**Hand-over after the visit to the rental firm**

They let packing equipment to food and parts packers and want to add a collaborative palletizing station: a robot arm that takes cartons from the user's conveyor and stacks them on pallets, with people working beside it. We plan 100 a year. It is a middle-priced product. Cost counts, but a lost rental day costs them more.

- Cartons: up to 30 kg, closed flat tops, 400 x 300 mm or larger in plan.
- Pallets: two in turn, so that one can be changed while the other is filled. Most are 1,200 x 800 mm, some 1,200 x 1,200. The stack's top is 1,400 mm above the floor.
- Its fixed part has 1.8 x 1.7 m of floor.
- It changes site every few weeks, in one piece, by fork truck, and drivers are not gentle. Forks are 150 x 50 mm, 1,200 long, at about 400 mm centres. Mass at most 450 kg.
- Supply: one single-phase 230 V socket of 16 A, with the drives rated at 2.5 kW, and compressed air at 6 bar.
- Halls are dusty and things drip. The arm needs IP54.
- No fence: ISO 10218 and ISO/TS 15066 apply. A carton must not fall when someone hits the stop or the air fails.
- Between palletizing jobs they let the arm with users' own tools, held at any angle. Tool interface: ISO 9409-1-63-4-M6.
- A fitter must be able to change a failed arm drive at the user's site.

---

**Where the farthest carton lies**

I put the arm's upright axis at the origin, with the conveyor toward -x. A pallet stands on each side of a narrow base. Its inner edge is 400 mm from the axis and its length runs from x = -500 to 700. On a 1,200 square pallet the farthest 400 x 300 carton has its middle at (500, 1,450), which is 1.53 m out. On a 1,200 x 800 pallet it is at (500, 1,050), or 1.16 m.

**A fixed column, and six axes**

The links are 936 and 800 mm long, so they reach 1,736 mm from the shoulder, which is 1,166 mm above the floor. The cup lips hang 383 mm under the wrist. For a stack of 1,400 mm the wrist is 617 mm above the shoulder, which leaves √(1,736² - 617²) = 1,623 mm of reach. That covers 1.53 m, so a lifting column would add an axis that this stack doesn't need. Four axes would do for cartons alone, but users' tools at any angle need six.

**A base that lets pallets stand on the floor**

A plain rectangle as wide as the crossbar would lie under the pallets. The base is therefore a T: a spine 800 mm wide between the pallets and a crossbar of 230 x 1,490 mm at the conveyor. Spine and crossbar stop the pallets. The shoulder's rear cover sweeps a radius of about 373 mm, so 27 mm stays free to a pallet, where ISO 13854 asks 25 for a finger. A hand asks 100, and a padded skin would use up the finger's gap. So the safety controller is set to stop J1 before the cover presses with more than 110 N, which is only 110 x 0.373 = 41 N m at J1; whether it can feel that is to be tested.

Two fork pockets, 205 x 75 mm at 390 mm centres, cross the spine. With 1,200 mm forks the truck stays outside the crossbar and still reaches through. Pockets open below would need a strap to the mast, which drivers may skip. So a strip of 80 x 8 mm is welded across under each end of both pockets and keeps the station from tipping off. That leaves 75 - 8 - 50 = 17 mm over the forks.

Deck (12 mm), walls and strips (8 mm) are laser-cut S235, welded. The threads for column and cabinet are made after welding, so that shrinkage doesn't move them. Four bent tabs take M12 anchors.

The column is a 200 x 6 mm square tube, 817 mm long. Stiffness sets it: under 1,150 N m its top tilts by ML/EI = 0.15 mrad, or 0.3 mm at full reach. A 100 mm tube of the same wall would give over 2 mm.

**The shoulder decides the drives**

At full stretch 30 kg puts 30 x 9.81 x 1.736 = 511 N m on J2. The arm's own weight adds about 480, an estimate until links are weighed. The large drive gives 8.1 N m x 160 x 0.65 = 842 N m, and its reducer allows 819 on average and 1,147 at peak. So 990 N m is within the peak but over the rating. A larger reducer would need a larger housing than Ø172, more arm mass and a wider spine. I keep this size for now, with a load diagram that rests on that estimate and that the rental firm has still to agree to: 30 kg without time limit to 1.38 m, 25 kg at 1.53 m, 20 kg at full reach. Beyond the diagram a carton is only set down, for 3 s in 10 at most.

| Axis | Static need | Rated / peak |
|---|---|---|
| J1 | none, upright | 819 / 1,147 N m |
| J2 | 990 N m with the head plumb | 819 / 1,147 |
| J3 | about 355 N m with the head plumb | 499 / 841 |
| J4 | about 55 N m with the head plumb, from 144 mm offset | 156 / 433 |
| J5 | near zero with the head plumb, about 175 with a 30 kg carton held level | 65 / 182 |
| J6 | near zero with the head plumb | 65 / 182 |

Spring brakes hold 10 x 160 = 1,600 N m at J1 and J2, 800 at J3, 500 at J4 and 200 at J5 and J6. At J2's peak J1's crossed roller bearing is tilted by √(1,147² + 110²) = 1,152 N m, of an estimated 1,550 that it may take.

**Six modules in four sizes**

Each joint is a T-shaped housing with a strain wave reducer, frameless motor, brake, two encoders and drive board in line round a hollow shaft. Geared motors hung outside would leave corners to catch hands. J1 and J2 share a size, as do J5 and J6. That makes 100 or 200 housings of each size a year: enough for sand-cast A356 with 2.5 mm of machining stock, too few for die-casting tools. The ribbed covers are sintered PA12 for the same reason. Shafts, cans and flanges are turned.

Between the modules run drawn 6061 tubes, Ø104 x 4 and Ø90 x 3, bonded to turned ends with six Ø8 cross pins at each end. At J2's peak the bored, pinned end of the upper tube sees 1,147 N m / 22,800 mm³ = 50 MPa. The edge of a pin hole sees up to three times that, 150 MPa, where 6061-T6 yields at 276; its fatigue has yet to be worked out. If the bond lets go, the worst pin carries 1,147 / (3 x 0.0485) = 7.9 kN.

**Holding the carton**

A clamp would need room beside each carton, so the head lifts by suction. It has 42 bellows cups rated 28 N each, 1,176 N in all against 294 N. The cups fit within a 400 x 300 top. They sit on two extruded chambers, each with its own ejector and non-return valve. The air valve stays as it is when power goes, so a stop keeps the carton. A 184 mm stem keeps the forearm above neighbouring cartons.

**Leads inside, air outside**

A power pair and a bus lead run through every hollow joint but the last. The wrist's bore is 13 mm, too small for two 8 mm air tubes, so these run in a Ø22 hose along the arm. The hose limits J1 to ±150°. The inner rear carton needs about 141°.

**Cabinet**

The column stands inside a cabinet of 2 mm DC01 sheet. A partition separates the column's bay from the electrical bay, which has gaskets at door and operator panel. Supplies, controller, safety controller and contactors are bought and wired on a plate at the bench.

**Assembly and service**

Base and column are welded, coated and bolted together, then the cabinet goes on. Joint modules are built on the bench and joined from foot to wrist by spigots and radial screws under rubber bands. The forearm unscrews from outside its tube. For a failed drive the fitter opens the covers, disconnects and unclamps the leads, exchanges the module and sets the encoder offsets again.

**Check against the brief**

- 30 kg on 1,200 x 800 pallets: met, 1.16 m against 1.38 m.
- 30 kg on 1,200 square pallets: missed as a continuous load in the outer places, where 25 kg is the limit. Will the rental firm accept that 30 kg is only set down there? If not, J2 needs a larger reducer and motor.
- Cartons from 400 x 300 mm: met, all cups covered, as their lips span 285 x 267 mm.
- Two pallets, stack 1,400 mm: met, 1.62 m of reach against 1.53 m, if the far row of the top layer is set first, because the upper arm leans low over the near row.
- Floor: met, 1,620 x 1,490 mm over the tabs, of 1,800 x 1,700.
- Mass: similar stations suggested 355 kg, but the parts as drawn add up to about 400, which is the mass I state, to be weighed. That would still pass, against at most 450.
- Forks: they fit, with 17 mm over them. Balance with the arm folded is to be tested. What a hard set-down does to the joints' bearings and brakes must be calculated before release.
- Supply: met. 2,500 W for the drives and 120 W for control, at 85% efficiency, draw 13.4 A of the socket's 16. Air is 6 bar.
- IP54: lip seals, bands and gaskets at the modules, to be tested. None is in the model yet at the forearm's flange, or in the tool flange, whose bore leads to J6's board: the one needs an O-ring, the other a sealed plug. The electrical bay, which a fan cools through filters, needs a dust and drip test too.
- Work without a fence: limits of 250 mm/s and 110 N, at the shoulder's rear cover as well as at the head. 140 N would be too much for a squeezed abdomen (110 N in ISO/TS 15066). There are no torque sensors, so contact force is judged from motor current and the two encoders, and must be tested. If motor current can't show 110 N, the joints need torque sensors.
- Carton held at stop or air loss: provided for; leakage to be tested.
- Users' tools: the flange's screws, pin, recess and rim are met. The rim is turned to the standard's Ø80; 76 would do for the screws, but tools that centre on the rim wouldn't fit. Held level, J5's rating of 65 N m allows 15 kg centred 250 mm beyond the flange (15 x 9.81 x 0.353 = 52 N m), with some left to accelerate it. Missed for 30 kg: a carton 300 mm high, held level, puts 30 x 9.81 x 0.533 = 157 N m on J5, and the head about 18 more. That is close to J5's peak, so it can be held only for moments, and not at full stretch, where J2 would need 990 + 175 = 1,165 N m, over its peak. Will users' tools weigh more than 15 kg? Then J5 needs a larger drive, which J2 has to carry.
- Drive change on site: possible by module; time to be tested. A way to hold up the arm beyond the module is still to be designed.
- Price: not costed.

The weak spot in use is pace. At 250 mm/s a 126° swing at 1.2 m radius is 2.6 m, over 10 s each way, so about two cartons a minute. Full speed needs a scanner or light curtain, for which there is a socket. A power cut closes the brakes on turning motors; I estimate 1,350 N m in J2's reducer, over its peak of 1,147 for repeated stops but under the 2,000 that it may take for a moment, and 2,500 at the column's foot, to be tested.

The model that follows has neither larger drives at J2 and J5 nor torque sensors. Its release waits for the two missing seals, for the sums on fatigue and hard set-downs, for the test of whether motor current shows 110 N, and for the rental firm's answers on 30 kg cartons and heavier tools.

design.py (build123d, millimetres) builds the pieces and their assembly, and ends with product, the parts list, where each made piece names the folder of its shop programs. Its other words: bodies: what moves as one, the first standing still; joins: how the copies of a body hold; joints: a tree, each at 0 in the pose drawn; after: joints that move first; stops: copies that meet at the end of a range; couples: gears, screws, belts and cables; cables: drawn only; order: each copy with the way it comes from, and how far; show: about six seconds of the product at work; stands: false if it is held, hung or bolted down; mounted: what a wall, door or bench holds; carries: the load of its use; yearly: how many are made in a year; spec: the ratings, loads, sizes and flows of such a product; drives: what moves each axis; tools: tool points with their payload; tolerances: datums, sizes and fits that matter, by piece. Part 1 of 5:

FILE: design.py
"""Collaborative palletizing station: a six-axis arm with a vacuum head on a column, in a control cabinet, on a T-shaped base."""
import math
from collections import defaultdict
from functools import cache
from typing import NamedTuple

from build123d import *


# ---- Standard threads and screws
PITCH = {3: 0.5, 4: 0.7, 5: 0.8, 6: 1, 8: 1.25, 10: 1.5, 12: 1.75, 18: 1, 9.73: 0.907}
CLEAR = {3: 3.4, 4: 4.5, 5: 5.5, 6: 6.6, 8: 9, 10: 11, 12: 13.5}
CAP_HEAD = {3: 5.5, 4: 7, 5: 8.5, 6: 10, 8: 13, 10: 16, 12: 18}  # ISO 4762
BUTTON_HEAD = {3: 5.7, 4: 7.6, 5: 9.5, 6: 10.5}  # ISO 7380
SUNK_HEAD = 2.24  # ISO 10642, times the thread
CLINCH_HOLE = 6.4  # for a self-clinching nut M5
G18 = 9.73  # ISO 228 G1/8
SLIP = 0.05  # play of a pilot, off the shaft
TIGHT = 0.01  # interference of a bearing seat, k5 and N7
BEARING_PLAY = 0.02  # of a sliding bearing seat, G7
BOND = 0.2  # play of a bonded sleeve
PASTE = 0.1  # play of a turned seat that passes heat; it is filled with heat paste
LEAD = 0.5  # lead-in chamfer

# ---- Base
BASE_H, DECK_T, WALL_T = 120, 12, 8
WALL_H = BASE_H - DECK_T
BAR_X0, BAR_X1, BAR_HALF = -730, -500, 745
SPINE_X1, SPINE_HALF = 750, 400
FORK_X, FORK_W, FORK_H, FORK_STRIP = (-290, 100), 205, 75, 80  # a strip so wide lies under each end of a pocket
WINDOW_W, WINDOW_Z = 74, 42  # cable window in each end of the crossbar
TAB_W, TAB_OUT, TAB_H, TAB_BEND = 80, 70, 68, 10
TAB_SCREW_Z, TAB_SCREW_GAP, ANCHOR_OUT, ANCHOR_D = 50, 44, 50, 14  # hole for an M12 floor anchor
TAB_Y = {"bar": 700, "spine": 345}
SENSOR_X, SENSOR_Z, SENSOR_SUNK, SENSOR_L = -462, 35, 3, 57  # M18 pallet sensors; their faces lie so far under the skirt's
GUIDE_Z = (35, 88)
GUIDE_HOLES = [(x, z) for x in (-430, -335) for z in GUIDE_Z]  # M8, for a pallet guide
BAR_HOLE, BAR_GUIDE_Y = (580, 40, 25), 490  # in the crossbar's back, on each side: a cable hole (y, z, diameter), and two more holes for a pallet guide
DECK_WIRE = (-315, 190)  # the sensor leads come up here

# ---- Column
COLUMN_W, COLUMN_WALL, PLATE_STOCK, PLATE_T = 200, 6, 25, 23  # sole and crown are faced parallel, and drilled, after welding
SOLE_W, SOLE_BOLT, CROWN_W, CROWN_SCREW = 300, 126, 230, 102
ARM_SOCKET_AT, ARM_SOCKET_M, ARM_SOCKET_L, ARM_PLUG_D, ARM_PLUG_L = (-150, 880), 40, 14, 45, 75  # the arm's connector in the partition (y, z): its thread and the length of that, and its plug
BUSHES = {"Deck bush": (14, 16, 12, 22, 1), "Column bush": (46, 50, 10, 58, 2)}  # edge guards: bore, hole, length, flange and its thickness

# ---- Cabinet
SHEET, BEND = 2, 2
CAB_X0, CAB_X1, CAB_HALF, ROOF = -262, 726, 210, 985
CORNER = 20
SLOPE_X = 498  # the slope falls from here at 45 degrees
SEAM_X, SEAM = (-87, 110), 2
ROOF_SEAM, ROOF_LAP = 130, 14  # the partition's flange runs under the seam, and so far on under the bay roof
RIM_T, RIM_W, RIM_SCREW = 3, 18, 10  # the flange along the lower edge
RIM_SCREWS = {"end": (-222, -102), "bay": (-70, 93), "shell": (126, 395, 675)}
BAY_LIP, BAY_SCREWS, BAY_SCREW_Y = 32, (-50, 73), CAB_HALF - 20
WALL_Z0, WALL_Z1 = BASE_H + RIM_T, ROOF - SHEET
DOOR_X0, DOOR_X1, DOOR_Z0, DOOR_Z1, DOOR_CUT = 203, 680, 168, 957, 201
DOOR_GAP, DOOR_DEPTH = 3, 15
HINGE_Z, HINGE_W, HINGE_H, HINGE_T, HINGE_HOLE = (265, 801), 48, 45, 5, (15, 13)
HINGE_X = DOOR_X0 - DOOR_GAP / 2
LOCK_X, LOCK_Z, PANEL_HOLE = 638, (242, 624), 22.3
STOP_OUT, STOP_IN = 7, 10  # the frame behind the door reaches so far outside and inside the door's edge
FOAM_OUT, FOAM_W, FOAM_T, FOAM_GAP = 2.5, 10, 6, 4  # the door's gasket on that frame: how far outside the door's edge, how wide, and how thick, free and squeezed
SIGNS = {"Nameplate": (408, 804, 255, 65), "Warning plate": (409, 565, 118, 155)}
SIGN_T = 0.8
LAMP_SIGN = (347, 972, 60, 18)  # over the door
DRAIN = (694, 171, 8)  # low in the front wall, plugged; it keeps clear of the corner's bend
HOOD_SCREWS = [(166, -113), (166, 113)]  # they shut two fixing points for a hose clip
PANEL_L, PANEL_W, PANEL_T, PANEL_AT = 292, 372, 4, 160  # operator panel; its middle lies so far down the slope
PANEL_SCREW = (134, 174)
PANEL_FOAM_W, PANEL_FOAM_T, PANEL_GAP, PANEL_SPACER = 16, 3, 2, 10  # its gasket: width, and thickness free and squeezed
SCREEN_X, SCREEN_L, SCREEN_W, SCREEN_RIM = -30, 180, 260, 12
BUTTON_X, BUTTON_Y = 100, (-124, -45, 10, 65, 120)  # emergency stop; start, pause, reset and brake release
LAMP_AT = (330, -158)
BOX_X, BOX_Y, BOX_L, BOX_W, BOX_H = -162, 25, 108, 275, 57  # hose box
BOX_POSTS, BOX_HOSE_Y, HOSE_D = (-80, 45), 104, 22
SWITCH_AT, FILTER_AT = (-124, 555), (-68, 470)  # main switch and air filter on the square end: y, z
GLAND_AT = ((0, 530), (45, 530), (140, 330))  # mains, carton sensor, pallet sensors
SCANNER_AT, SCANNER_HOLE = (140, 620), 16.2  # M12 socket for an area scanner or light curtain
GLAND_H, GLAND_THREAD, GLAND_NUT = 27, 8, 6
PLUG_D, COUPLING_D = 50, 17
FAN_AT, FAN_CUT, FAN_SCREW = ((560, 210), (300, 870)), 112, 66  # fan and outlet in the back wall: x, z
PARTITION_X, PARTITION_WIRE = 152, ((140, 330), (-140, 555), (140, 840), (140, 530), SCANNER_AT)  # y, z
EARTH_AT = {"shell": (195, 700), "door": (260, 600), "column": (20, 520), "end": (-46, 648)}  # along the wall, z
GROMMET_HOLE = 30
MOUNT_AT, MOUNT_W, MOUNT_H, MOUNT_T, MOUNT_GAP = (440, 520), 430, 480, 4, 20  # mounting plate
MOUNT_POSTS = (200, 225)
RAIL_Y, RAIL_L, RAIL_SCREW = 15, 420, 200  # EN 60715 rail, 35 x 7.5
# Devices screwed to the mounting plate: x, y, width, height, depth
CASES = {"Drive supply": (-40, -145, 278, 165, 64), "Robot controller": (-70, 160, 200, 120, 85), "Braking resistor": (160, -140, 50, 130, 45),
         "Mains filter": (90, 160, 50, 90, 45), "Valve block": (155, 160, 44, 80, 50), "Precharge resistor": (123, -110, 16, 50, 16)}
# Devices on the rail: x, width, height, depth
MODULES = {"Breaker": (-174, 36, 85, 70), "Logic supply": (-133, 40, 125, 113), "Fuse block": (-102, 18, 90, 70), "Safety controller": (-68.5, 45, 100, 115), "Contactor": (-21, 45, 80, 90),
           "Precharge relay": (60, 18, 90, 70), "Input module": (106, 70, 90, 60), "Terminal row": (168, 50, 56, 45)}
CONTACTOR_GAP = 47

# ---- Arm
SHOULDER_Z, UPPER_ARM, FOREARM = 1166, 936, 800
ELBOW_DROOP = 1.5  # the forearm hangs so many degrees under level
ELBOW_NECK = 56
RIM = 5  # an output flange reaches so far past its housing's nose
FOOT_D, FOOT_T, FOOT_BODY, FOOT_PCD, FOOT_BOSS = 206, 18, 172, 186, (72, 44)
UPPER_D, UPPER_WALL, FORE_D, FORE_WALL = 104, 4, 90, 3
PLUG_L, PLUG_TIP, PLUG_NECK, PLUG_ROOT = 60, 3, 10, 0.8  # a sleeve's bonded plug: length, wall at its tip and at its root, and the chamfer in its root
CROSS_PIN, CROSS_PIN_L, CROSS_PINS, CROSS_PIN_AT, CROSS_PIN_SUNK = 8, 14, 6, 20, 0.2  # round each plug, so far from the tube's end; filled and painted over
HANGER_Z, HANGER_STEP = 6, 9  # the step in the elbow sleeve that the lead hanger lies on: its height and width
SKIM, TUBE_EDGE = 0.5, 1  # the ends of an arm tube are bored so deep, and chamfered
SHOULDER_CONE, ELBOW_CONE, ROOT_CONE, WRIST_CONE = 20, 42, 26, 4
ROLL_T, ROOT_SEAT, ROOT_PILOT, ROOT_PCD, ROOT_SCREW = 18, 7, 88, 112, (6, 16, 12)  # the flange that the forearm is screwed to
BAND_W, BAND_T, HOLDER_OUT = 18, 0.7, 33  # hose bands; the hose runs so far off the tube
UPPER_BANDS, FORE_BANDS = (273, 732), (200, 655)
STOCK = 2.5  # machining stock of the castings
SEAM_BAND_T, PCB_T, KEEPER_T = 2, 1.6, 3
GASKET, COVER_GAP, CAP_GAP = 1.5, 1, 1.2  # free; foam squeezed under a cover, and rubber under an end cap

# ---- Tool
TOOL_RING, TOOL_D, TOOL_L = (88, 23), 80, 38
TOOL_PCD, TOOL_PILOT, TOOL_PIN = 63, 40, 6  # ISO 9409-1-63-4-M6
STEM_D, STEM_L, STEM_FLANGE, STEM_PCD, STEM_PILOT = 42, 184, 10, 32, 18
STEM_BORE = (25, 160)
BRIDGE_L, BRIDGE_W, BRIDGE_T = 110, 230, 8
BEAM_L, BEAM_W, BEAM_H, BEAM_Y = 286, 130, 46, 72  # the two vacuum profiles
BEAM_WALL, BEAM_PAD, BEAM_RIB = 3, 6, 30  # the wall is as thick as a pad where a port is tapped
EJECTOR_D, EJECTOR_BOSS, EJECTOR_Z, AIR_X, SWITCH_X, SWITCH_Y = 18, 27, 28, -120, 90, 45  # the ejector's bore as extruded, and the boss round it
# Its seat is bored in three steps (diameter, depth), each behind a cone of 30 degrees: an O-ring passes the ports untouched, and is squeezed only by its own step
EJECTOR_SEATS, SEAT_CONE = ((21, 32), (20, 70), (19, 88)), 30
RELEASE_X, RELEASE_H = 122, 18  # the release valve stands beside the vacuum switch
CAP_T, CAP_SCREW, EXHAUST_D = 8, (58, 15), 12
CUP_D, CUP_H, CUP_PITCH, CUP_ROW, CUP_COUNT = 33, 42, 41, 42, 7  # a lip that is drawn flat is 39 across
BRIDGE_SCREW_X = 40


class Joint:
    """One size of joint module. Origin: where barrel and branch cross; +Z toward the output, +X along the branch."""

    def __init__(self, name, **sizes):
        self.name = name
        self.__dict__.update(sizes)
        self.out = self.nose + RIM  # where the next link begins
        self.seat = self.nose - self.lip  # the reducer's flange lies here
        self.lip_d = self.od - 2 * self.lip_wall
        self.band_d = self.branch_d - 3
        self.back = self.seat - self.gear_depth  # the reducer's back face
        self.input = self.back - 4  # the rotor shaft seats here
        self.stack_top = self.input - self.shaft_t - self.shaft_m - 1 - self.coil
        self.stack_low = self.stack_top - self.stack
        self.floor = self.stack_low - self.coil - 4  # inside of the motor can
        self.bearing_top = self.floor - CAN_SHOULDER
        self.bearing_low = self.bearing_top - self.bearing[2]
        self.can_end = self.bearing_low - BRAKE_SPIGOT
        self.brake_end = self.can_end - self.brake_h
        self.shaft_end = self.brake_end - RING_GAP - RING_H
        self.plate = self.brake_end - self.posts[0]  # the heat plate lies on the pillars' hexagons, or else the board
        self.board = self.plate - (HEAT_T + HEAT_GAP) * self.cooled
        self.keeper = self.board - PCB_T - self.posts[1]
        self.land = self.rear + self.plate + 2 if self.cooled else LAND  # depth of the rear bore
        self.stem, self.tube = self.bearing[0], self.tube_bearing[0]
        self.neck = self.tube - 1  # the cable tube's end, which carries the absolute ring
        self.mouth = self.tube - 3  # the bore that takes a lead clamp, at either end of the cable tube
        self.ring_seat = self.stem - 2 * (FLAT_DEEP - NECK_FLAT)  # the rotor shaft's end, which carries the incremental ring
        self.tube_seat = self.stack_low + 2  # shoulder of the cable tube's bearing


RING_GAP, RING_H, RING_WALL, RING_HUB = 1, 6, 7, (5, 4)  # an encoder ring's hub: wall and height
FLAT_DEEP, NECK_FLAT = 1.5, 0.5  # the two flats that drive the brake's disc; the flat under a ring's set screw
DISC_SPARE = 1.2  # the brake's disc could slide so far past either friction face, which takes up tolerances and wear
PINS = 4  # in each face of a reducer; they carry its peak torque without the screws' friction
PIN_SLOT, PIN_ZONE = 1, 0.03  # a dowel's radial play in the reducer; the diameter within which its hole stands in housing or flange
BRAKE_TURN, BRAKE_LEAD_TURN, READER_TURN, LOBE_TURN, LEAD_TURN, LEAD_STEP, RING_TURN = 25, 112, 201, 60, 167, 20, 42
WINDING_TURN, WINDING_OUT = 250, 4  # the lead of the winding's thermistor leaves here; its socket stands so much further out than the others
SIGNAL_D, SIGNAL_PLUG_H, BUS_D, READER_H = 1.6, 4.3, 4, 7
WRIST_WIRE = 2.5  # two cores of 0.75 mm2, one on each contact of a pole, drawn as one
CAN_WALL, CAN_FLANGE, CAN_LIP, TUBE_WALL, LEDGE, LAND = 3, 10, 2, 2, 10, 12
CAN_SHOULDER, BRAKE_SPIGOT = 2, 2  # before and behind the outer ring of the rotor's fixed bearing
SNAP_RINGS = {35: (34, 38.6, 1.5), 25: (24.2, 27.7, 1.2)}  # by the shaft's size: groove, outside and thickness
PILLAR_D, PILLAR_HEX, PILLAR_PILOT, PILLAR_THREAD, PILLAR_RELIEF, SPACER = 4, 6, 4, 5, (2.3, 1), (4.3, 7)  # a relief's diameter and width; a spacer's bore and outside
CLAMP_L, CLAMP_T, CLAMP_RIM, CLAMP_BELL = 16, 2, 7, 6  # a lead clamp: its shank, its flange's thickness and rim round the cable tube, and the depth of its bell mouth
CLAMP_SPLIT, CLAMP_PLAY, LEAD_GAP = 0.6, 0.4, 0.6  # the gap between its halves, their play in the bore that shuts them, and the room between two leads
CLAMP_SQUEEZE = CLAMP_PLAY + 0.3  # what it takes off each lead's diameter, before the halves have spread by their play
PLUG_WAY = 16  # the scallop in a narrow rear bore, through which plugs pass the board
HEAT_T, HEAT_GAP, HEAT_PLAY = 5, 3.5, 0.3  # the heat plate, the room between it and the board, and its play in the housing
# Where the drive board's terminals and sockets stand, in degrees from the branch
ARM_SOCKETS = {"plus": 22, "minus": 338, "branch bus": 313, "tube bus": 289, "tube power": 266, "U": 160, "V": 180, "W": 200, "brake": 137, "encoder": 223, "absolute": 106, "winding": 237}
WRIST_SOCKETS = {"branch power": 60, "branch bus": 24, "tube power": 272, "tube bus": 324, "motor": 180, "brake": 141, "encoder": 219.5, "absolute": 95}
BIG = dict(bearing=(35, 47, 7), tube_bearing=(25, 37, 7), shaft_bore=28, post_pcd=76, board_d=106, plug_r=44, trunk_y=2, sockets=ARM_SOCKETS, lip_wall=2.5, blend=5, dowel=5, pin=5)
# wire, phase: the supply leads and the motor's leads, over their insulation
LARGE = Joint("Large", od=172, wall=6, nose=108, rear=102, cap=27, edge=9, egg=10, tip=61, rib=11, ribs=6, branch_d=166, branch=122, rear_d=148, cover_pcd=160, cover_m=4,
              socket_d=146, socket=24, throat=110, spigot_bore=122, radial=(8, 20, 16), radial_z=13.5,
              lip=26, ring=20, gear_d=148, gear_depth=50, gear_t=14, gear_screw=(5, 25, 20), gear_pcd=157,
              out_d=124, pilot=70, out_screw=(8, 20, 12), out_pcd=96, disc=10,
              stator=125, stack=40, gap_d=95, rotor=80, coil=7, slots=24, poles=28, can_pcd=140, can_screw=(4, 16, 6),
              shaft_d=102, shaft_t=5, shaft_m=4, shaft_pcd=93, brake_d=116, brake_h=24, brake_screw=(4, 30, 3), brake_pcd=100, posts=(12, 15), cooled=True, wire=4, phase=4, **BIG)
MEDIUM = Joint("Medium", od=150, wall=5, nose=98, rear=89, cap=27, edge=8, egg=10, tip=54, rib=8, ribs=7, branch_d=138, branch=108, rear_d=128, cover_pcd=139, cover_m=4,
               socket_d=120, socket=20, throat=94, spigot_bore=102, radial=(6, 16, 16), radial_z=12,
               lip=24, ring=16, gear_d=127, gear_depth=45, gear_t=12, gear_screw=(4, 20, 20), gear_pcd=136,
               out_d=104, pilot=56, out_screw=(8, 20, 12), out_pcd=76, disc=10,
               stator=105, stack=30, gap_d=79, rotor=65, coil=7, slots=24, poles=28, can_pcd=119, can_screw=(4, 16, 6),
               shaft_d=87, shaft_t=5, shaft_m=4, shaft_pcd=78, brake_d=88, brake_h=18, brake_screw=(4, 25, 3), brake_pcd=74, posts=(12, 15), cooled=True, wire=4, phase=3.2, **BIG)
ROLL = Joint("Roll", od=136, wall=5, nose=90, rear=74, cap=21, edge=8, egg=15, tip=49, rib=9, ribs=6, branch_d=130, branch=106, rear_d=118, cover_pcd=127, cover_m=3,
             socket_d=112, socket=20, throat=88, spigot_bore=94, radial=(6, 16, 12), radial_z=12,
             lip=21, ring=16, gear_d=113, gear_depth=38, gear_t=11, gear_screw=(5, 20, 12), gear_pcd=122,
             out_d=92, pilot=48, out_screw=(5, 16, 12), out_pcd=66, disc=8,
             stator=85, stack=23, gap_d=63, rotor=51, coil=6, slots=18, poles=20, can_pcd=100, can_screw=(4, 16, 4),
             shaft_d=69, shaft_t=4, shaft_m=3, shaft_pcd=62, brake_d=88, brake_h=18, brake_screw=(4, 25, 3), brake_pcd=74, posts=(14, 15), cooled=False, wire=4, phase=2.6, **BIG)
SMALL = Joint("Small", od=104, wall=4.5, nose=65, rear=73, cap=22, edge=7, egg=4, tip=40, rib=7, ribs=6, branch_d=94, branch=74, blend=3, rear_d=88, cover_pcd=95,
              socket_d=82, socket=14, throat=62, spigot_bore=64, radial=(4, 12, 12), radial_z=8, dowel=3, pin=3,
              lip=18, lip_wall=2.5, ring=11, gear_d=86, gear_depth=31, gear_t=10, gear_screw=(3, 16, 12), gear_pcd=92,
              out_d=66, pilot=36, out_screw=(4, 12, 8), out_pcd=54, disc=6,
              stator=68, stack=16, gap_d=49, rotor=38, coil=5, slots=18, poles=20, can_pcd=80, can_screw=(3, 16, 4),
              shaft_d=55, shaft_t=4, shaft_m=3, shaft_pcd=48, brake_d=64, brake_h=14, brake_screw=(3, 20, 3), brake_pcd=52, posts=(12, 14), cooled=False, wire=WRIST_WIRE, phase=WRIST_WIRE,
              bearing=(25, 37, 7), tube_bearing=(17, 26, 5), shaft_bore=19, post_pcd=54, board_d=76, cover_m=3, plug_r=31, trunk_y=-8.5, sockets=WRIST_SOCKETS)
# Heights over the board: a screw terminal with its lugs; a Micro-Fit 3.0 socket, bare and with its plug, and its pitch; a mated JST PH or ZE plug
STUD_H, POWER_SOCKET_H, POWER_PLUG_H, POWER_PITCH, PH_PLUG_H = 10, 9, 17.5, 3, 8
FOOT_H = SHOULDER_Z - LARGE.out - WALL_Z1
UPPER_L = UPPER_ARM - LARGE.branch - SHOULDER_CONE - MEDIUM.branch - ELBOW_CONE
FORE_L = FOREARM - ROLL.nose - ROLL_T - ROOT_CONE - SMALL.branch - WRIST_CONE

UP, DOWN = (Align.CENTER, Align.CENTER, Align.MIN), (Align.CENTER, Align.CENTER, Align.MAX)
X, Y, Z = Vector(1, 0, 0), Vector(0, 1, 0), Vector(0, 0, 1)


# ---- Features
class Holes(NamedTuple):
    """Like holes: where each starts and which way it runs. kind: plain, tapped, tapped through or reamed. head: a countersink, or with sunk a counterbore."""
    spots: list
    d: float
    depth: float
    kind: str = "plain"
    head: float = 0
    sunk: float = 0

    def drill(self):
        """Diameter and full-size depth of the drill that comes first."""
        if self.kind == "reamed":
            return round(self.d - 0.2, 1), self.depth + 1
        if self.kind.startswith("tapped"):
            return round(self.d - PITCH[self.d] + 0.01, 1), self.depth + (2.5 * PITCH[self.d] if self.kind == "tapped" else 0)
        return self.d, self.depth

    def threads(self):
        return [{"male": False, "d": self.d, "pitch": PITCH[self.d], "from": rounded(p), "to": rounded(p + way * self.depth)} for p, way in self.spots]


def rounded(v):
    return [round(c, 5) for c in v]


def polar(r, angle, z=0):
    return Vector(r * math.cos(math.radians(angle)), r * math.sin(math.radians(angle)), z)


def circle_of(pcd, count, z, way, start=0):
    return [(polar(pcd / 2, start + k * 360 / count, z), way) for k in range(count)]


def spots_at(points, z, way=-Z):
    return [(Vector(x, y, z), way) for x, y in points]


def corners(x, y, at=(0, 0)):
    return [(at[0] + a * x, at[1] + b * y) for a in (-1, 1) for b in (-1, 1)]


def drill(*patterns):
    """Cuts hole patterns into the part that is being built."""
    for h in patterns:
        with Locations(*[Plane(p, z_dir=way) for p, way in h.spots]):
            Cylinder(h.d / 2, h.depth, align=UP, mode=Mode.SUBTRACT)
            if h.drill()[1] > h.depth:
                Cylinder(h.drill()[0] / 2, h.drill()[1], align=UP, mode=Mode.SUBTRACT)
            if h.sunk:
                Cylinder(h.head / 2, h.sunk, align=UP, mode=Mode.SUBTRACT)
            elif h.head:
                Cone(h.head / 2, h.d / 2, (h.head - h.d) / 2, align=UP, mode=Mode.SUBTRACT)


def outline(points, plane=Plane.XY):
    """A sketch through (x, y), or (x, y, corner radius)."""
    turn = sum(a[0] * b[1] - a[1] * b[0] for a, b in zip(points, points[1:] + points[:1]))
    with BuildSketch(plane) as sketch:
        Polygon(*[p[:2] for p in (points if turn > 0 else points[::-1])], align=None)
        for x, y, radius in (p for p in points if len(p) > 2):
            fillet(sketch.vertices().sort_by_distance((x, y, 0))[0], radius)
    return sketch.sketch


def oblong(x0, x1, y0, y1, radius=0):
    return [(x, y, radius) if radius else (x, y) for x, y in ((x0, y0), (x1, y0), (x1, y1), (x0, y1))]


def chamfered(points):
    """A lathe contour (diameter, z), or (diameter, z, chamfer), as (radius, z) with its chamfers cut."""
    plain, out = [Vector(p[0] / 2, p[1]) for p in points], []
    for k, p in enumerate(points):
        ends = [plain[k] + (plain[(k + side) % len(plain)] - plain[k]).normalized() * p[2] for side in (-1, 1)] if len(p) > 2 else [plain[k]]
        out += [(round(v.X, 4), round(v.Y, 4)) for v in ends]
    return out


def contour(points):
    """The half section of a round piece about Z."""
    return outline(chamfered(points), Plane.XZ)


def sleeve(inner, outer, z0, z1, bore_edge=0, rim_edge=0):
    return [(d, z, edge) if edge else (d, z) for d, z, edge in ((inner, z0, bore_edge), (outer, z0, rim_edge), (outer, z1, rim_edge), (inner, z1, bore_edge))]


def strip(path, t, r):
    """The section of a bent sheet that lies left of the path; r is the inside radius."""
    path = [Vector(*p) for p in path]
    left = [Z.cross((b - a).normalized()) for a, b in zip(path, path[1:])]
    near, far = [], []
    for k, p in enumerate(path):
        a, b = left[max(k - 1, 0)], left[min(k, len(left) - 1)]
        q, turn = p + (a + b) * (t / (1 + a.dot(b))), a.cross(b).Z
        radii = ((), ()) if abs(turn) < 1e-9 else ((r + t,), (r,)) if turn > 0 else ((r,), (r + t,))
        near.append((p.X, p.Y, *radii[0]))
        far.append((q.X, q.Y, *radii[1]))
    return near + far[::-1]


def grown(points, by):
    """An anticlockwise polygon with each side moved outward."""
    p = [Vector(*q) for q in points]
    out = [(b - a).normalized().cross(Z) for a, b in zip(p, p[1:] + p[:1])]
    moved = [q + (out[k - 1] + out[k]) * (by / (1 + out[k - 1].dot(out[k]))) for k, q in enumerate(p)]
    return [(q.X, q.Y) for q in moved]


def pan(points, depth, shut=False):
    """A sheet with its face on z = 0 and a flange folded down from each side. The corners stay open; or with shut the flanges run on until they meet,
    and are welded and ground, which also fills the reliefs of the bends. The welds are not drawn."""
    setback, relief = SHEET + BEND, 0.5
    flat, inside = ([Vector(*p) for p in grown(points, -by)] for by in (setback, SHEET))
    with BuildPart() as sheet:
        extrude(outline([(p.X, p.Y) for p in flat]), -SHEET)
        for k, (a, b) in enumerate(zip(flat[-1:] + flat, flat)):
            along = (b - a).normalized()
            side = lambda p: Plane(p, x_dir=along.cross(Z), z_dir=-along)
            extrude(outline(strip([(setback, -depth), (setback, 0), (-1, 0)], SHEET, BEND), side(b - along * relief)), (b - a).length - 2 * relief)
            if shut:
                extrude(outline(oblong(0, SHEET, -depth, -setback - relief), side(inside[k] - along * relief / 2)), (inside[k] - inside[k - 1]).length - relief)
    return sheet.part


# ---- Standard parts
@cache
def make_screw(standard, d, length):
    top = {"ISO4762": d, "ISO7380": 0.55 * d}.get(standard, 0)
    tip = [(d, -length, 0.1 * d), (0, -length)]
    with BuildPart() as screw:
        if standard == "ISO4762":
            revolve(contour([(0, top), (CAP_HEAD[d], top, 0.1 * d), (CAP_HEAD[d], 0), (d, 0), *tip]), Axis.Z)
        elif standard == "ISO7380":
            revolve(contour([(0, top), (0.8 * d, top), (0.8 * BUTTON_HEAD[d], 0.55 * top), (BUTTON_HEAD[d], 0.15 * top), (BUTTON_HEAD[d], 0), (d, 0), *tip]), Axis.Z)
        elif standard == "ISO10642":
            revolve(contour([(0, 0), (SUNK_HEAD * d, 0), (d, (1 - SUNK_HEAD) * d / 2), *tip]), Axis.Z)
        else:
            revolve(contour([(0, 0), (d, 0), *tip]), Axis.Z)
        with BuildSketch(Plane.XY.offset(top)):
            RegularPolygon({"ISO4762": 0.4, "ISO4026": 0.25}.get(standard, 0.31) * d, 6, major_radius=False)
        extrude(amount=-(0.55 if standard == "ISO4762" else 0.35) * d, mode=Mode.SUBTRACT)
    return screw.part


@cache
def make_nut(d, flats, height):
    with BuildPart() as nut:
        with BuildSketch():
            RegularPolygon(flats / 2, 6, major_radius=False)
            Circle(d / 2, mode=Mode.SUBTRACT)
        extrude(amount=height)
    return nut.part


@cache
def make_clinch_nut():
    with BuildPart() as nut:
        revolve(contour([(5, -0.9), (CLINCH_HOLE, -0.9), (CLINCH_HOLE, 0), (8.7, 0), (8.7, 2), (5, 2)]), Axis.Z)
    return nut.part


@cache
def make_dowel(d, length):
    with BuildPart() as pin:
        revolve(contour([(0, 0), (d, 0, 0.1 * d), (d, length, 0.1 * d), (0, length)]), Axis.Z)
    return pin.part


@cache
def make_snap_ring(groove, outside, t):
    with BuildPart() as ring:
        revolve(contour(sleeve(groove, outside, -t, 0)), Axis.Z, 345)
    return ring.part


@cache
def make_ring(inner, outer, height, bore_edge=0, rim_edge=0):
    """A bearing ring, a washer, a band or a tube, with the chamfers of its bore and its rim."""
    with BuildPart() as ring:
        revolve(contour(sleeve(inner, outer, 0, height, bore_edge, rim_edge)), Axis.Z)
    return ring.part


@cache
def make_bush(bore, hole, length, flange, t):
    with BuildPart() as bush:
        revolve(contour([(bore, t, 0.4), (flange, t), (flange, 0), (hole - SLIP, 0), (hole - SLIP, t - length, 0.4), (bore, t - length)]), Axis.Z)
    return bush.part


def race(bore, outside, width, play):
    """The inner ring's shoulders and its groove, from the far face to the near one; the balls fill the groove."""
    land, middle = round(bore + 0.32 * (outside - bore), 1) + play, width / 2
    return [(land, width), (land, middle + 0.7), (land - 1.2, middle + 0.4), (land - 1.2, middle - 0.4), (land, middle - 0.7), (land, 0)]


@cache
def make_inner_ring(bore, outside, width):
    with BuildPart() as ring:
        revolve(contour([(bore, 0, 0.3), (bore, width, 0.3), *race(bore, outside, width, 0)]), Axis.Z)
    return ring.part


@cache
def make_outer_ring(bore, outside, width):
    """With balls and seals."""
    with BuildPart() as ring:
        revolve(contour([(outside, 0, 0.3), (outside, width, 0.3), *race(bore, outside, width, 0.2)]), Axis.Z)
    return ring.part


# ---- Joint housings and covers
def egg(s, inset=0, z=0):
    """The outline of a housing's rear end: the barrel, drawn out toward the branch."""
    big, small, apart = s.od / 2 - inset, s.tip - inset, s.od / 2 + s.egg - s.tip
    turn = math.degrees(math.acos((big - small) / apart))
    nose = Vector(apart, 0)
    with BuildSketch(Plane.XY.offset(z)) as sketch:
        with BuildLine():
            ThreePointArc(polar(big, turn), polar(big, 180), polar(big, -turn))
            Line(polar(big, -turn), nose + polar(small, -turn))
            ThreePointArc(nose + polar(small, -turn), nose + polar(small, 0), nose + polar(small, turn))
            Line(nose + polar(small, turn), polar(big, turn))
        make_face()
    return sketch.sketch


def socket_plane(s):
    """The end of the branch, with Z into its socket and X toward the output."""
    return Plane((s.branch, 0, 0), x_dir=Z, z_dir=-X)


def radial_spots(s, d):
    """The screws of a coupling, seen from the socket's mouth."""
    count = s.radial[2]
    return [(polar(d / 2, (k + 0.5) * 360 / count, s.radial_z), -polar(1, (k + 0.5) * 360 / count)) for k in range(count)]


def dowel_at(s, z):
    return polar((s.socket_d + s.spigot_bore) / 4, 0, z)


def socket_holes(s, plane):
    """Countersunk holes round a socket, and the dowel hole in its floor."""
    m, put_on = s.radial[0], lambda spots: [(plane.from_local_coords(p), plane.from_local_coords(way) - plane.origin) for p, way in spots]
    return [Holes(put_on(radial_spots(s, s.band_d)), CLEAR[m], (s.band_d - s.socket_d) / 2 + 1, head=round(SUNK_HEAD * m + 0.6, 2)),
            Holes(put_on([(dowel_at(s, s.socket), Z)]), s.dowel + SLIP, s.dowel + 2, "reamed")]


def socket_contour(s):
    return [(0, -1), (s.socket_d + 2 * LEAD, -1), (s.socket_d + 2 * LEAD, 0), (s.socket_d, LEAD), (s.socket_d, s.socket), (0, s.socket)]


COVER_TURNS = (135, 35)  # the cover's screws, to each side of the branch


def cover_spots(s):
    """Beside each screw's head the cover keeps a wall of 1.3 or more."""
    return [polar(s.cover_pcd / 2, side * turn) for turn in COVER_TURNS for side in (1, -1)]


def housing_holes(s):
    m, length, count = s.gear_screw
    return [Holes(circle_of(s.gear_pcd, count, s.seat, -Z, 180 / count), m, length - s.gear_t + 1.5, "tapped"),
            Holes([(p - Z * s.rear, Z) for p in cover_spots(s)], s.cover_m, 2 * s.cover_m, "tapped"), *socket_holes(s, socket_plane(s))]


def seat_pins(s):
    """Reamed in the set-up that bores the reducer's seat."""
    return Holes(circle_of(s.gear_pcd, PINS, s.seat, -Z), s.pin, s.pin + 1, "reamed")


@cache
def housing_skin(s):
    with BuildPart() as skin:
        extrude(egg(s), -s.rear)
        Cylinder(s.od / 2, s.nose, rotation=(0, 0, 180), align=UP)
        with BuildSketch(Plane.YZ):
            Circle(s.branch_d / 2)
        extrude(amount=s.branch)
        fillet([e for e in skin.edges() if e.geom_type not in (GeomType.LINE, GeomType.CIRCLE)], s.blend)
    return skin.part


def rear_core(s):
    """Where a heat plate sits in the rear bore, that is cored smaller and machined."""
    return s.rear_d - 2 * STOCK * s.cooled


@cache
def housing_room(s, past=1):
    """What the sand core leaves hollow; it runs so far past the three ends."""
    inner, ring_z, cored = s.od - 2 * s.wall, s.back - CAN_FLANGE, s.gear_d - 2 * STOCK
    rear_taper, ledge_x = (inner - rear_core(s)) / 2, s.branch - s.socket - LEDGE
    wide, flat = s.branch_d - 2 * s.wall, s.seat - s.ring - 1
    with BuildPart() as room:
        revolve(contour([(0, 0), (wide, 0), (wide, ledge_x - 4), (wide - 8, ledge_x), (s.throat, ledge_x), (s.throat, s.branch - s.socket + STOCK), (s.socket_d - 2 * STOCK, s.branch - s.socket + STOCK, 2),
                         (s.socket_d - 2 * STOCK, s.branch + past), (0, s.branch + past)]).rotate(Axis.Y, 90), Axis.X)
        extrude(outline([(-1, flat), (ledge_x - 3, flat), (ledge_x + 0.5, flat - 3.5), (ledge_x + 0.5, s.od), (-1, s.od)], Plane.XZ), s.od, both=True, mode=Mode.SUBTRACT)  # under the ring that carries the reducer
        revolve(contour([(0, -s.rear - past), (rear_core(s), -s.rear - past), (rear_core(s), s.land - s.rear), (inner, s.land + rear_taper - s.rear), (inner, ring_z - (inner - cored) / 2), (cored, ring_z),
                         (cored, s.seat + STOCK), (s.lip_d - 2 * STOCK, s.seat + STOCK, 2), (s.lip_d - 2 * STOCK, s.nose + past), (0, s.nose + past)]), Axis.Z)
    return room.part


RUN_OUT = 4  # a machined bore runs on so far, into the cored hollow


def plug_way_x(s):
    """The middle of the scallop, on the branch's side."""
    return s.od / 2 - s.wall + 1 - PLUG_WAY / 2


@cache
def make_housing(s):
    """One bore takes the reducer and the motor can's flange, which gives its heat to the wall."""
    low, deep = s.back - CAN_FLANGE - RUN_OUT, s.land + RUN_OUT - s.rear
    with BuildPart() as housing:
        add(housing_skin(s))
        add(housing_room(s), mode=Mode.SUBTRACT)
        revolve(contour([(0, low), (s.gear_d, low), (s.gear_d, s.seat - LEAD), (s.gear_d + 2 * LEAD, s.seat), (s.lip_d, s.seat),
                         (s.lip_d, s.nose - LEAD), (s.lip_d + 2 * LEAD, s.nose), (0, s.nose)]), Axis.Z, mode=Mode.SUBTRACT)  # seats of reducer and seal
        if s.cooled:
            revolve(contour([(0, -s.rear), (s.rear_d + 2 * LEAD, -s.rear), (s.rear_d, LEAD - s.rear), (s.rear_d, deep), (0, deep)]), Axis.Z, mode=Mode.SUBTRACT)  # seat of the heat plate
        else:
            drill(Holes(spots_at([(plug_way_x(s), 0)], -s.rear, Z), PLUG_WAY, s.land + RUN_OUT))
        revolve(socket_plane(s) * contour(socket_contour(s)), Axis.X, mode=Mode.SUBTRACT)
        revolve(socket_plane(s) * contour(sleeve(s.band_d, s.od + 20, -1, s.socket)), Axis.X, mode=Mode.SUBTRACT)  # rebate for the band
        drill(*housing_holes(s), seat_pins(s))
    return housing.part


COVER_WALL, COVER_TOP, COVER_SEAT, COVER_LIP = 3, 4, 5, 1


@cache
def make_cover(s):
    """Rim on z = 0, crown toward +Z."""
    facet = (s.ribs - 0.3) * s.rib
    fall = lambda drop: [(facet, s.cap - drop), (s.od, s.cap - drop - (s.od - facet) * 0.22), (s.od, s.cap + 1), (facet, s.cap + 1)]
    screws = [p + Z * s.cap for p in cover_spots(s)]
    with BuildPart() as hollow:
        extrude(egg(s, COVER_WALL), s.cap - COVER_TOP)
        chamfer(hollow.faces().sort_by(Axis.Z)[-1].edges(), 0.55 * s.edge)
        extrude(outline(fall(COVER_TOP - 0.5), Plane.XZ), s.od, both=True, mode=Mode.SUBTRACT)
        with BuildSketch():  # screw bosses, drawn out to the wall
            with Locations(*[Location(p * 1.1, math.degrees(math.atan2(p.Y, p.X))) for p in cover_spots(s)]):
                SlotCenterToCenter(0.1 * s.cover_pcd, CAP_HEAD[s.cover_m] + 5)
        extrude(amount=s.cap, mode=Mode.SUBTRACT)
    with BuildPart() as cover:
        extrude(egg(s), s.cap)
        fillet(cover.faces().sort_by(Axis.Z)[-1].edges(), s.edge)
        extrude(outline(fall(0), Plane.XZ), s.od, both=True, mode=Mode.SUBTRACT)  # the nose falls toward the branch
        with Locations(*[(k * s.rib, 0, s.cap) for k in range(s.ribs)]):  # grooves between the ribs
            Box(0.4 * s.rib, 2 * s.od, 4, mode=Mode.SUBTRACT)
        add(hollow.part, mode=Mode.SUBTRACT)
        extrude(egg(s) - egg(s, COVER_LIP), COVER_GAP, dir=-Z)  # the lip seats on the housing, and sets the gasket's squeeze
        drill(Holes([(p, -Z) for p in screws], CLEAR[s.cover_m], s.cap, head=CAP_HEAD[s.cover_m] + 0.8, sunk=s.cap - COVER_SEAT))
    return cover.part


@cache
def make_cover_gasket(s):
    """Closed-cell EPDM."""
    with BuildPart() as gasket:
        extrude(egg(s, COVER_LIP + 0.2), GASKET)
        Hole(s.rear_d / 2)
        drill(Holes([(p, Z) for p in cover_spots(s)], s.cover_m + 0.2, GASKET))
    return gasket.part


# ---- Inside a joint: bought units
# The reducers are high-torque units of sizes 45, 40, 32 and 25, with the slim stock bodies (148 x 79, 127 x 72, 113 x 62, 86 x 52), gears and bearings;
# only their bolt flanges are ordered narrower, with more and smaller screws, and with slots for the dowels. The brakes and encoders are slim ones for robot joints. Only their outsides are drawn
def reducer_back_holes(s):
    m, length, count = s.can_screw
    return Holes(circle_of(s.can_pcd, count, -s.gear_depth, Z, 45), m, length - CAN_FLANGE + 1.5)


def output_holes(s):
    m, length, count = s.out_screw
    return Holes(circle_of(s.out_pcd, count, s.lip, -Z, 180 / count), m, length - s.disc + 2)


def pin_slots(s, pcd, z):
    """The register centres the reducer; its dowels lie in radial slots, and take only the torque."""
    with BuildSketch(Plane.XY.offset(z)) as slots:
        with PolarLocations(pcd / 2, PINS):
            SlotCenterToCenter(PIN_SLOT, s.pin + SLIP)
    return slots.sketch


def input_holes(s):
    return Holes(circle_of(s.shaft_pcd, 4, s.input - s.seat, Z, 45), s.shaft_m, 8)


@cache
def make_reducer_housing(s):
    """Circular spline and outer race; the flange seats on z = 0."""
    low, disc_room = -s.gear_depth, s.shaft_d + 6
    with BuildPart() as case:
        revolve(contour([(disc_room, low - 3), (s.stator - SLIP, low - 3, LEAD), (s.stator - SLIP, low), (s.gear_d - SLIP, low, LEAD), (s.gear_d - SLIP, 0), (s.lip_d - 1, 0), (s.lip_d - 1, s.gear_t, LEAD),
                         (s.gear_d - 2, s.gear_t), (s.gear_d - 2, s.lip - 2, LEAD), (s.out_d + 1, s.lip - 2), (s.out_d + 1, 2), (s.tube + 15, 2), (s.tube + 15, low + 8), (disc_room, low + 8)]), Axis.Z)
        drill(Holes(circle_of(s.gear_pcd, s.gear_screw[2], 0, Z, 180 / s.gear_screw[2]), CLEAR[s.gear_screw[0]], s.gear_t), reducer_back_holes(s))
        extrude(pin_slots(s, s.gear_pcd, 0), s.gear_t, mode=Mode.SUBTRACT)
    return case.part


@cache
def make_reducer_output(s):
    with BuildPart() as output:
        revolve(contour([(s.tube + 5, 2.3), (s.out_d, 2.3), (s.out_d, s.lip, LEAD), (s.pilot, s.lip, LEAD), (s.pilot, s.lip - 4), (s.tube + 5, s.lip - 4)]), Axis.Z)
        drill(output_holes(s))
        extrude(pin_slots(s, s.out_pcd, s.lip), -(s.pin + 1 + LEAD), mode=Mode.SUBTRACT)
    return output.part


@cache
def make_wave_generator(s):
    face, top = s.input - s.seat, 7.7 - s.gear_depth
    with BuildPart() as hub:
        revolve(contour([(s.tube + 5, face), (s.shaft_d, face), (s.shaft_d, face - 3, LEAD), (s.shaft_d + 5, face - 3), (s.shaft_d + 5, top), (s.tube + 14, top), (s.tube + 14, 1.7), (s.tube + 5, 1.7)]), Axis.Z)
        drill(input_holes(s))
    return hub.part


@cache
def make_stator(s):
    with BuildPart() as stack:
        revolve(contour(sleeve(s.gap_d, s.stator - SLIP, 0, s.stack, 0, 0.4)), Axis.Z)
        with PolarLocations(s.gap_d / 2, s.slots):  # slot mouths
            Box(2.4, 1.2, s.stack, align=UP, mode=Mode.SUBTRACT)
    return stack.part


@cache
def make_windings(s):
    inner, outer, height, edge = s.gap_d + 2.6, s.stator - 5, s.coil - 0.5, 0.5
    with BuildPart() as coils:
        for z, way in ((0, -1), (s.stack, 1)):
            revolve(contour([(inner, z), (outer, z), (outer, z + way * height, edge), (inner, z + way * height, edge)]), Axis.Z)
    return coils.part


@cache
def make_rotor(s):
    outer = s.gap_d - 1.2
    with BuildPart() as rotor:
        revolve(contour(sleeve(s.rotor, outer, -2, s.stack + 2, LEAD)), Axis.Z)
        with Locations((0, 0, -2)):
            with PolarLocations(outer / 2, s.poles):  # between the magnets
                Box(4, 0.5, s.stack + 4, align=UP, mode=Mode.SUBTRACT)
    return rotor.part


READER_EAR, READER_SCREW_Y, READER_PIN, READER_PIN_Y = 4, 9.5, 2, 5


def reader_r(ring_bore):
    return ring_bore / 2 + RING_WALL + 5


def reader_spots(ring_bore, turn, z, way, apart=READER_SCREW_Y):
    """The two screws, or dowels, of a readhead that looks at the rim of a ring."""
    return [(polar(reader_r(ring_bore), turn, z) + polar(side * apart, turn + 90), way) for side in (-1, 1)]


def pillar_seats(s):
    return Holes(circle_of(s.post_pcd, 3, -s.brake_h, Z), PILLAR_D, PILLAR_PILOT + LEAD)


def brake_holes(s):
    return Holes(circle_of(s.post_pcd, 3, pillar_seats(s).depth - s.brake_h, Z) + reader_spots(s.ring_seat, READER_TURN, -s.brake_h, Z), 3, 7)


HUB_WALL, FRICTION_Z, DISC_FLOAT = 5, (-2, -6), 0.3  # the fixed friction face and the armature's, drawn released, and the disc's air to each


@cache
def make_brake(s):
    """Yoke, coil, springs and armature; it seats on z = 0 and hangs below."""
    pilot, bore, room, slot = s.bearing[1] - BEARING_PLAY, s.bearing[1] - 2 * CAN_LIP, s.stem + 2 * HUB_WALL + 1, s.brake_pcd - 9
    face, armature = FRICTION_Z
    with BuildPart() as brake:
        revolve(contour([(bore, BRAKE_SPIGOT), (pilot, BRAKE_SPIGOT, 0.3), (pilot, 0), (s.brake_d, 0), (s.brake_d, -s.brake_h, LEAD), (room, -s.brake_h),
                         (room, armature), (slot, armature), (slot, face), (bore, face)]), Axis.Z)
        drill(Holes(circle_of(s.brake_pcd, 3, 0, -Z, BRAKE_TURN), CLEAR[s.brake_screw[0]], s.brake_h), brake_holes(s), pillar_seats(s))
    return brake.part


@cache
def make_brake_disc(s):
    """Its hub floats on the shaft's flats; only the two friction faces stop it."""
    low, hub = DISC_FLOAT + DISC_SPARE - s.brake_h - RING_GAP, s.stem + 2 * HUB_WALL
    top, under = FRICTION_Z[0] - DISC_FLOAT, FRICTION_Z[1] + DISC_FLOAT
    with BuildPart() as disc:
        revolve(contour([(0, top), (s.brake_pcd - 10, top), (s.brake_pcd - 10, under), (hub, under), (hub, low), (0, low)]), Axis.Z)
        with BuildSketch():
            Circle(s.stem / 2)
            Rectangle(s.stem - 2 * FLAT_DEEP + SLIP, s.stem, mode=Mode.INTERSECT)
        extrude(amount=low, mode=Mode.SUBTRACT)
    return disc.part


def readhead_holes(d):
    return Holes(spots_at([(0, -READER_SCREW_Y), (0, READER_SCREW_Y)], 0, Z), d, READER_EAR)


@cache
def make_readhead(hole, dowelled=False):
    """It stands on z = 0 with its face toward -X; the screws are on the Y axis."""
    with BuildPart() as head:
        Box(9, 26, READER_EAR, align=UP)
        Box(9, 12, READER_H, align=UP)
        drill(readhead_holes(hole))
        if dowelled:
            drill(Holes(spots_at([(0, -READER_PIN_Y), (0, READER_PIN_Y)], 0, Z), READER_PIN + SLIP, READER_EAR - LEAD))
    return head.part


@cache
def make_lip_seal(s):
    """Pressed into the housing's nose; the lip runs on the underside of the output flange, which bends it back by 0.5."""
    with BuildPart() as seal:
        revolve(contour([(s.lip_d + 0.4, -4, LEAD), (s.lip_d + 0.4, -LEAD), (s.lip_d - 4, -LEAD), (s.lip_d - 7, 1.5), (s.lip_d - 9, 1.5), (s.lip_d - 6, -1.5), (s.lip_d - 6, -4)]), Axis.Z)
    return seal.part


# ---- Inside a joint: made pieces
def can_contour(s):
    """The rotor's fixed bearing takes the wave generator's thrust, 510 N at most, both ways: its outer ring lies between this shoulder and the brake's spigot,
    its inner ring between the shaft's shoulder and a snap ring. A mandrel in the shaft's bore guides the can over the magnets, and draws the bearing on."""
    outer, flange, seat, lip = s.stator + 2 * CAN_WALL, s.gear_d - PASTE, s.bearing[1] + BEARING_PLAY, s.bearing[1] - 2 * CAN_LIP
    return [(s.stator, s.back, LEAD), (flange, s.back, LEAD), (flange, s.back - CAN_FLANGE, LEAD), (outer, s.back - CAN_FLANGE), (outer, s.can_end, LEAD), (seat, s.can_end, 0.3),
            (seat, s.bearing_top), (lip, s.bearing_top, 0.3), (lip, s.floor, 0.3), (s.stator - 3, s.floor), (s.stator - 3, s.stack_low), (s.stator, s.stack_low)]


def lead_z(s):
    return s.stack_low - s.coil + 1


PHASE_TURNS = [LEAD_TURN + k * LEAD_STEP for k in (-1, 0, 1)]


def lead_bush(s):
    """Bore, outside and length."""
    return (2.9, 4.5, 4.5) if s is SMALL else (4.4, 6, 4.5)


def can_holes(s):
    (m, _, count), leads = s.can_screw, PHASE_TURNS + [WINDING_TURN] * ("winding" in s.sockets)
    return [Holes(circle_of(s.can_pcd, count, s.back, -Z, 45), CLEAR[m], CAN_FLANGE),
            Holes(circle_of(s.brake_pcd, 3, s.can_end, Z, BRAKE_TURN), s.brake_screw[0], s.floor - s.can_end, "tapped through"),
            Holes([(polar(s.stator / 2 + CAN_WALL, turn, lead_z(s)), -polar(1, turn)) for turn in leads], lead_bush(s)[1], 5.5)]  # each lead leaves through a bush


@cache
def make_motor_can(s):
    with BuildPart() as can:
        revolve(contour(can_contour(s)), Axis.Z)
        drill(*can_holes(s))
    return can.part


def shaft_contour(s, stock=0):
    """stock: left on the two bearing seats, on the diameter."""
    under, top, low, ring = s.input - s.shaft_t, s.stack_top + 2, s.stack_low - 2, s.shaft_end + RING_H
    past_bearing, (_, seat, width), hollow = s.bearing_low - LEAD, s.tube_bearing, max(s.rotor - 10, s.tube_bearing[1] + 2)
    return [(hollow, s.input, LEAD), (s.shaft_d - SLIP, s.input, LEAD), (s.shaft_d - SLIP, under, LEAD), (s.rotor + 3, under), (s.rotor + 3, top), (s.rotor - SLIP, top), (s.rotor - SLIP, low, LEAD),
            (s.stem + 3.5, low), (s.stem + 3.5, s.bearing_top), (s.stem + TIGHT + stock, s.bearing_top), (s.stem + TIGHT + stock, past_bearing), (s.stem - SLIP, past_bearing - 0.3),
            (s.stem - SLIP, ring, 0.3), (s.ring_seat - SLIP, ring), (s.ring_seat - SLIP, s.shaft_end, 0.3), (s.shaft_bore, s.shaft_end, LEAD),
            (s.shaft_bore, s.tube_seat - 1), (seat - 3, s.tube_seat - 1), (seat - 3, s.tube_seat), (seat - TIGHT - stock, s.tube_seat), (seat - TIGHT - stock, s.tube_seat + width, LEAD), (hollow, s.tube_seat + width)]


def shaft_groove(s):
    """For the snap ring: diameter, and from where to where."""
    groove, _, t = SNAP_RINGS[s.stem]
    return groove, s.bearing_low - t - SLIP, s.bearing_low

def shaft_holes(s):
    return [Holes(circle_of(s.shaft_pcd, 4, s.input, -Z, 45), CLEAR[s.shaft_m], s.shaft_t)]


def flat_top(s):
    """The shoulders of the two flats."""
    return s.can_end + FRICTION_Z[0] + DISC_SPARE


@cache
def make_rotor_shaft(s):
    groove, *span = shaft_groove(s)
    with BuildPart() as shaft:
        revolve(contour(shaft_contour(s)), Axis.Z)
        revolve(contour(sleeve(groove, s.stem + 1, *span)), Axis.Z, mode=Mode.SUBTRACT)
        with Locations((0, 0, flat_top(s))):
            with PolarLocations(s.stem / 2 - FLAT_DEEP, 2):
                Box(2 * FLAT_DEEP, s.stem, flat_top(s) - s.shaft_end, align=(Align.MIN, Align.CENTER, Align.MAX), mode=Mode.SUBTRACT)
        drill(*shaft_holes(s))
    return shaft.part


TUBE_STOP = 3  # the flange's wall over the cable tube's end


def cable_tube_contour(s):
    """Its bearing is the rotor's floating one: the inner ring slides on it."""
    low, top, bore = s.keeper + 1, s.nose + s.disc - TUBE_STOP, s.tube - 2 * TUBE_WALL
    return [(bore, low, 0.3), (s.neck - SLIP, low, 0.3), (s.neck - SLIP, low + RING_H), (s.tube - BEARING_PLAY, low + RING_H), (s.tube - BEARING_PLAY, top, 0.3), (bore, top, 0.3)]


@cache
def make_cable_tube(s):
    """The absolute ring stops on its shoulder, and is clocked by its flat."""
    with BuildPart() as tube:
        revolve(contour(cable_tube_contour(s)), Axis.Z)
        with Locations((s.neck / 2 - NECK_FLAT, 0, s.keeper + 1)):
            Box(2, s.neck, RING_HUB[1], align=(Align.MIN, Align.CENTER, Align.MIN), mode=Mode.SUBTRACT)
    return tube.part


@cache
def make_board(s):
    """The bare drive board; its parts stand on the upper face, toward the cover."""
    with BuildPart() as board:
        revolve(contour(sleeve(s.tube + 3, s.board_d, 0, PCB_T)), Axis.Z)
        drill(Holes(circle_of(s.post_pcd, 3, 0, Z), SPACER[0], PCB_T))
    return board.part


def rim_r(s, d):
    """Where a lead of that diameter passes the edge of the board."""
    return s.rear_d / 2 - d / 2 - 0.8


NOTCH_W, PAD_L, PAD_W, PAD_X, PAD_SET = 8, 19, 54, -25, 0.3  # the gap pad lies under the three half bridges


def heat_plate_holes(s):
    return Holes(circle_of(s.post_pcd, 3, HEAT_T, -Z), CLEAR[PILLAR_D], HEAT_T)


@cache
def make_heat_plate(s):
    """It takes the bridges' heat through the gap pad, and gives it to the housing's rear bore through paste. The leads pass in its notches, the trunk's with their plugs on."""
    inward = rim_r(s, s.wire) - NOTCH_W / 2
    with BuildPart() as plate:
        with BuildSketch():
            Circle((s.rear_d - HEAT_PLAY) / 2)
            Circle(s.tube / 2 + 2, mode=Mode.SUBTRACT)
            for turns, width, r in ((PHASE_TURNS + [BRAKE_LEAD_TURN, READER_TURN, WINDING_TURN], NOTCH_W, inward), ([0], 4 * NOTCH_W, s.board_d / 2)):
                with Locations(*[Location(polar(r, turn), turn) for turn in turns]):
                    RectangleRounded(s.rear_d / 4, width, 3, align=(Align.MIN, Align.CENTER), mode=Mode.SUBTRACT)
        extrude(amount=HEAT_T)
        drill(heat_plate_holes(s))
    return plate.part


@cache
def make_gap_pad():
    """Soft silicone; the transistors and shunts sink into it."""
    with BuildPart() as pad:
        Box(PAD_L, PAD_W, HEAT_GAP + PAD_SET, align=UP)
    return pad.part


def pillar_top(s):
    """The end of a pillar's long pilot, inside the retaining plate."""
    return s.brake_end - s.keeper + KEEPER_T - LEAD


def pillar_contour(s):
    pilot, top, corner = PILLAR_D - BEARING_PLAY, pillar_top(s), PILLAR_HEX + 1
    low, high = -PILLAR_PILOT - PILLAR_THREAD, top + PILLAR_THREAD
    return [(0, low), (3, low, LEAD), (3, -PILLAR_PILOT), (pilot, -PILLAR_PILOT, 0.3), (pilot, 0), (corner, 0), (corner, s.posts[0]), (pilot, s.posts[0]), (pilot, top, 0.3), (3, top), (3, high, LEAD), (0, high)]


@cache
def make_pillar(s):
    """In one piece from its pilot in the brake to its pilot in the retaining plate; heat plate, board and spacers slip over it."""
    relief, width = PILLAR_RELIEF
    with BuildPart() as pillar:
        revolve(contour(pillar_contour(s)), Axis.Z)
        with BuildSketch():
            Circle(PILLAR_HEX)
            RegularPolygon(PILLAR_HEX / 2, 6, major_radius=False, mode=Mode.SUBTRACT)
        extrude(amount=s.posts[0], mode=Mode.SUBTRACT)
        for z in (-PILLAR_PILOT - width, pillar_top(s)):
            revolve(contour(sleeve(relief, PILLAR_HEX, z, z + width)), Axis.Z, mode=Mode.SUBTRACT)
    return pillar.part


def clamp_spots(s, z, way, count=4):
    """A lead clamp takes two of the four, whichever way its row of leads lies."""
    return circle_of(s.tube + CLAMP_RIM, count, z, way)


def keeper_holes(s):
    """The two pillars beside the readhead locate the plate, and two dowels the readhead: its air gap is 0.5 within 0.15."""
    *near, far = circle_of(s.post_pcd, 3, KEEPER_T, -Z)
    return [Holes(reader_spots(s.neck, LOBE_TURN, KEEPER_T, -Z, READER_PIN_Y), READER_PIN, KEEPER_T, "reamed"), Holes(near, PILLAR_D, KEEPER_T, "reamed"), Holes([far], SPACER[0], KEEPER_T),
            Holes(reader_spots(s.neck, LOBE_TURN, KEEPER_T, -Z), CLEAR[3], KEEPER_T), Holes(clamp_spots(s, KEEPER_T, -Z), 3, KEEPER_T, "tapped through")]


@cache
def make_keeper(s):
    """The cable retaining plate: a ring that takes the lead clamp, three arms to the pillars, and a lobe that carries the absolute readhead."""
    with BuildPart() as plate:
        with BuildSketch():
            Circle(s.tube / 2 + CLAMP_RIM)
            with PolarLocations(s.post_pcd / 4, 3):
                SlotCenterToCenter(s.post_pcd / 2, 9)
            with PolarLocations(s.neck / 2 + RING_WALL + 1, 1, start_angle=LOBE_TURN):
                RectangleRounded(17, 28, 3)
            with PolarLocations(reader_r(s.neck) + 4, 1, start_angle=LOBE_TURN):  # the readhead's lead is laid in from the side
                SlotCenterToCenter(8, KEEPER_T, mode=Mode.SUBTRACT)
            Circle(s.mouth / 2, mode=Mode.SUBTRACT)
        extrude(amount=KEEPER_T)
        drill(*keeper_holes(s))
    return plate.part


def lead_pitch(wire):
    return (wire + BUS_D) / 2 + LEAD_GAP


@cache
def make_lead_clamp(s, wire):
    """One of two like halves, laid round the row of three leads; the flange seats on z = 0. The bore that they are pushed into shuts them on the leads,
    so that these twist only between two clamps; the shank lines the cable tube's mouth, clear of its wall."""
    pilot, shank, rim, throat = s.mouth - CLAMP_PLAY, s.tube - 2 * TUBE_WALL - 1, s.tube + 2 * CLAMP_RIM, s.mouth - 9
    with BuildPart() as half:
        revolve(contour([(s.mouth, CLAMP_T), (rim, CLAMP_T), (rim, 0), (pilot, 0), (pilot, -KEEPER_T, LEAD), (shank, -KEEPER_T), (shank, -CLAMP_L, LEAD),
                         (throat + 3, -CLAMP_L), (throat, 2 - CLAMP_L), (0, 2 - CLAMP_L), (0, -CLAMP_BELL), (throat, -CLAMP_BELL)]), Axis.Z)
        split(bisect_by=Plane.YZ.offset(CLAMP_SPLIT / 2))
        for place, d in ((-1, wire), (0, BUS_D), (1, wire)):
            drill(Holes(spots_at([(-CLAMP_SQUEEZE / 2, place * lead_pitch(wire))], CLAMP_T), d, CLAMP_T + CLAMP_L))
        drill(Holes(clamp_spots(s, CLAMP_T, -Z, 1), CLEAR[3], CLAMP_T))
    return half.part


def ring_screw(bore):
    wall, height = RING_HUB
    return Holes([(Vector(bore / 2 + wall, 0, height / 2), -X)], 3, wall)


@cache
def make_encoder_ring(bore):
    """A magnetised rim on a hub with a set screw."""
    hub, rim, height = bore + 2 * RING_HUB[0], bore + 2 * RING_WALL, RING_HUB[1]
    with BuildPart() as ring:
        revolve(contour([(bore, 0), (hub, 0), (hub, height), (rim, height), (rim, RING_H), (bore, RING_H)]), Axis.Z)
        drill(ring_screw(bore)._replace(depth=RING_WALL))
    return ring.part


def make_seam_band(s):
    """It lies in its rebate, between housing and flange, and hides the coupling's screws."""
    return make_ring(s.branch_d - 2 * SEAM_BAND_T, s.branch_d, s.socket)


# ---- Output flanges: z = 0 lies on the reducer's output
def hub_contour(s):
    """From the inside of the disc round the cable tube and the pilot to the face that the seal runs on."""
    stop = s.disc - TUBE_STOP
    return [(s.mouth, s.disc, LEAD), (s.mouth, stop), (s.tube + SLIP, stop), (s.tube + SLIP, -3, LEAD), (s.pilot - SLIP, -3, LEAD), (s.pilot - SLIP, 0), (s.out_d, 0), (s.out_d + 2, 1)]


def spigot_contour(s, z):
    """The spigot of a coupling, from the shoulder at z to its bore."""
    return [(s.socket_d - SLIP, z), (s.socket_d - SLIP, z + s.socket - LEAD, LEAD), (s.spigot_bore, z + s.socket - LEAD, LEAD)]


def spigot_holes(s, z):
    wall = (s.socket_d - s.spigot_bore) / 2
    return [Holes([(p + Z * z, way) for p, way in radial_spots(s, s.socket_d)], s.radial[0], wall + 0.5, "tapped through"),
            Holes([(dowel_at(s, z + s.socket - LEAD), -Z)], s.dowel, s.dowel + 1, "reamed")]


def disc_holes(s, z=None):
    m, _, count = s.out_screw
    spots = circle_of(s.out_pcd, count, z or s.disc, -Z, 180 / count)
    return Holes(spots, CLEAR[m], z, head=CAP_HEAD[m] + 1, sunk=z - s.disc) if z else Holes(spots, CLEAR[m], s.disc)


def disc_pins(s):
    """The dowels are pressed into the bare flange on an anvil, half their length deep by a setting sleeve, and slip into the reducer: no press force goes through its bearing."""
    return Holes(circle_of(s.out_pcd, PINS, 0, Z), s.pin, s.disc + 1, "reamed")


def clamp_holes(s):
    return Holes(clamp_spots(s, s.disc, -Z), 3, 5, "tapped")


def flange_contour(s, mate, neck=0):
    """mate: the joint whose socket it fits. A neck is a longer flange, which carries that housing further out."""
    rim = [(s.od - 1, 1, LEAD), (s.od - 1, RIM - 2), (mate.branch_d, RIM)]
    if neck:
        rim = [(s.od - 1, 1, LEAD), (s.od - 1, 12), (mate.branch_d, 28), (mate.branch_d, RIM + neck, LEAD)]
    return hub_contour(s) + rim + spigot_contour(mate, RIM + neck) + [(mate.spigot_bore, s.disc)]


def flange_holes(s, mate, neck=0):
    return [disc_holes(s), *spigot_holes(mate, RIM + neck)]


@cache
def make_output_flange(s, mate, neck=0):
    with BuildPart() as flange:
        revolve(contour(flange_contour(s, mate, neck)), Axis.Z)
        drill(*flange_holes(s, mate, neck), disc_pins(s), clamp_holes(s))
    return flange.part
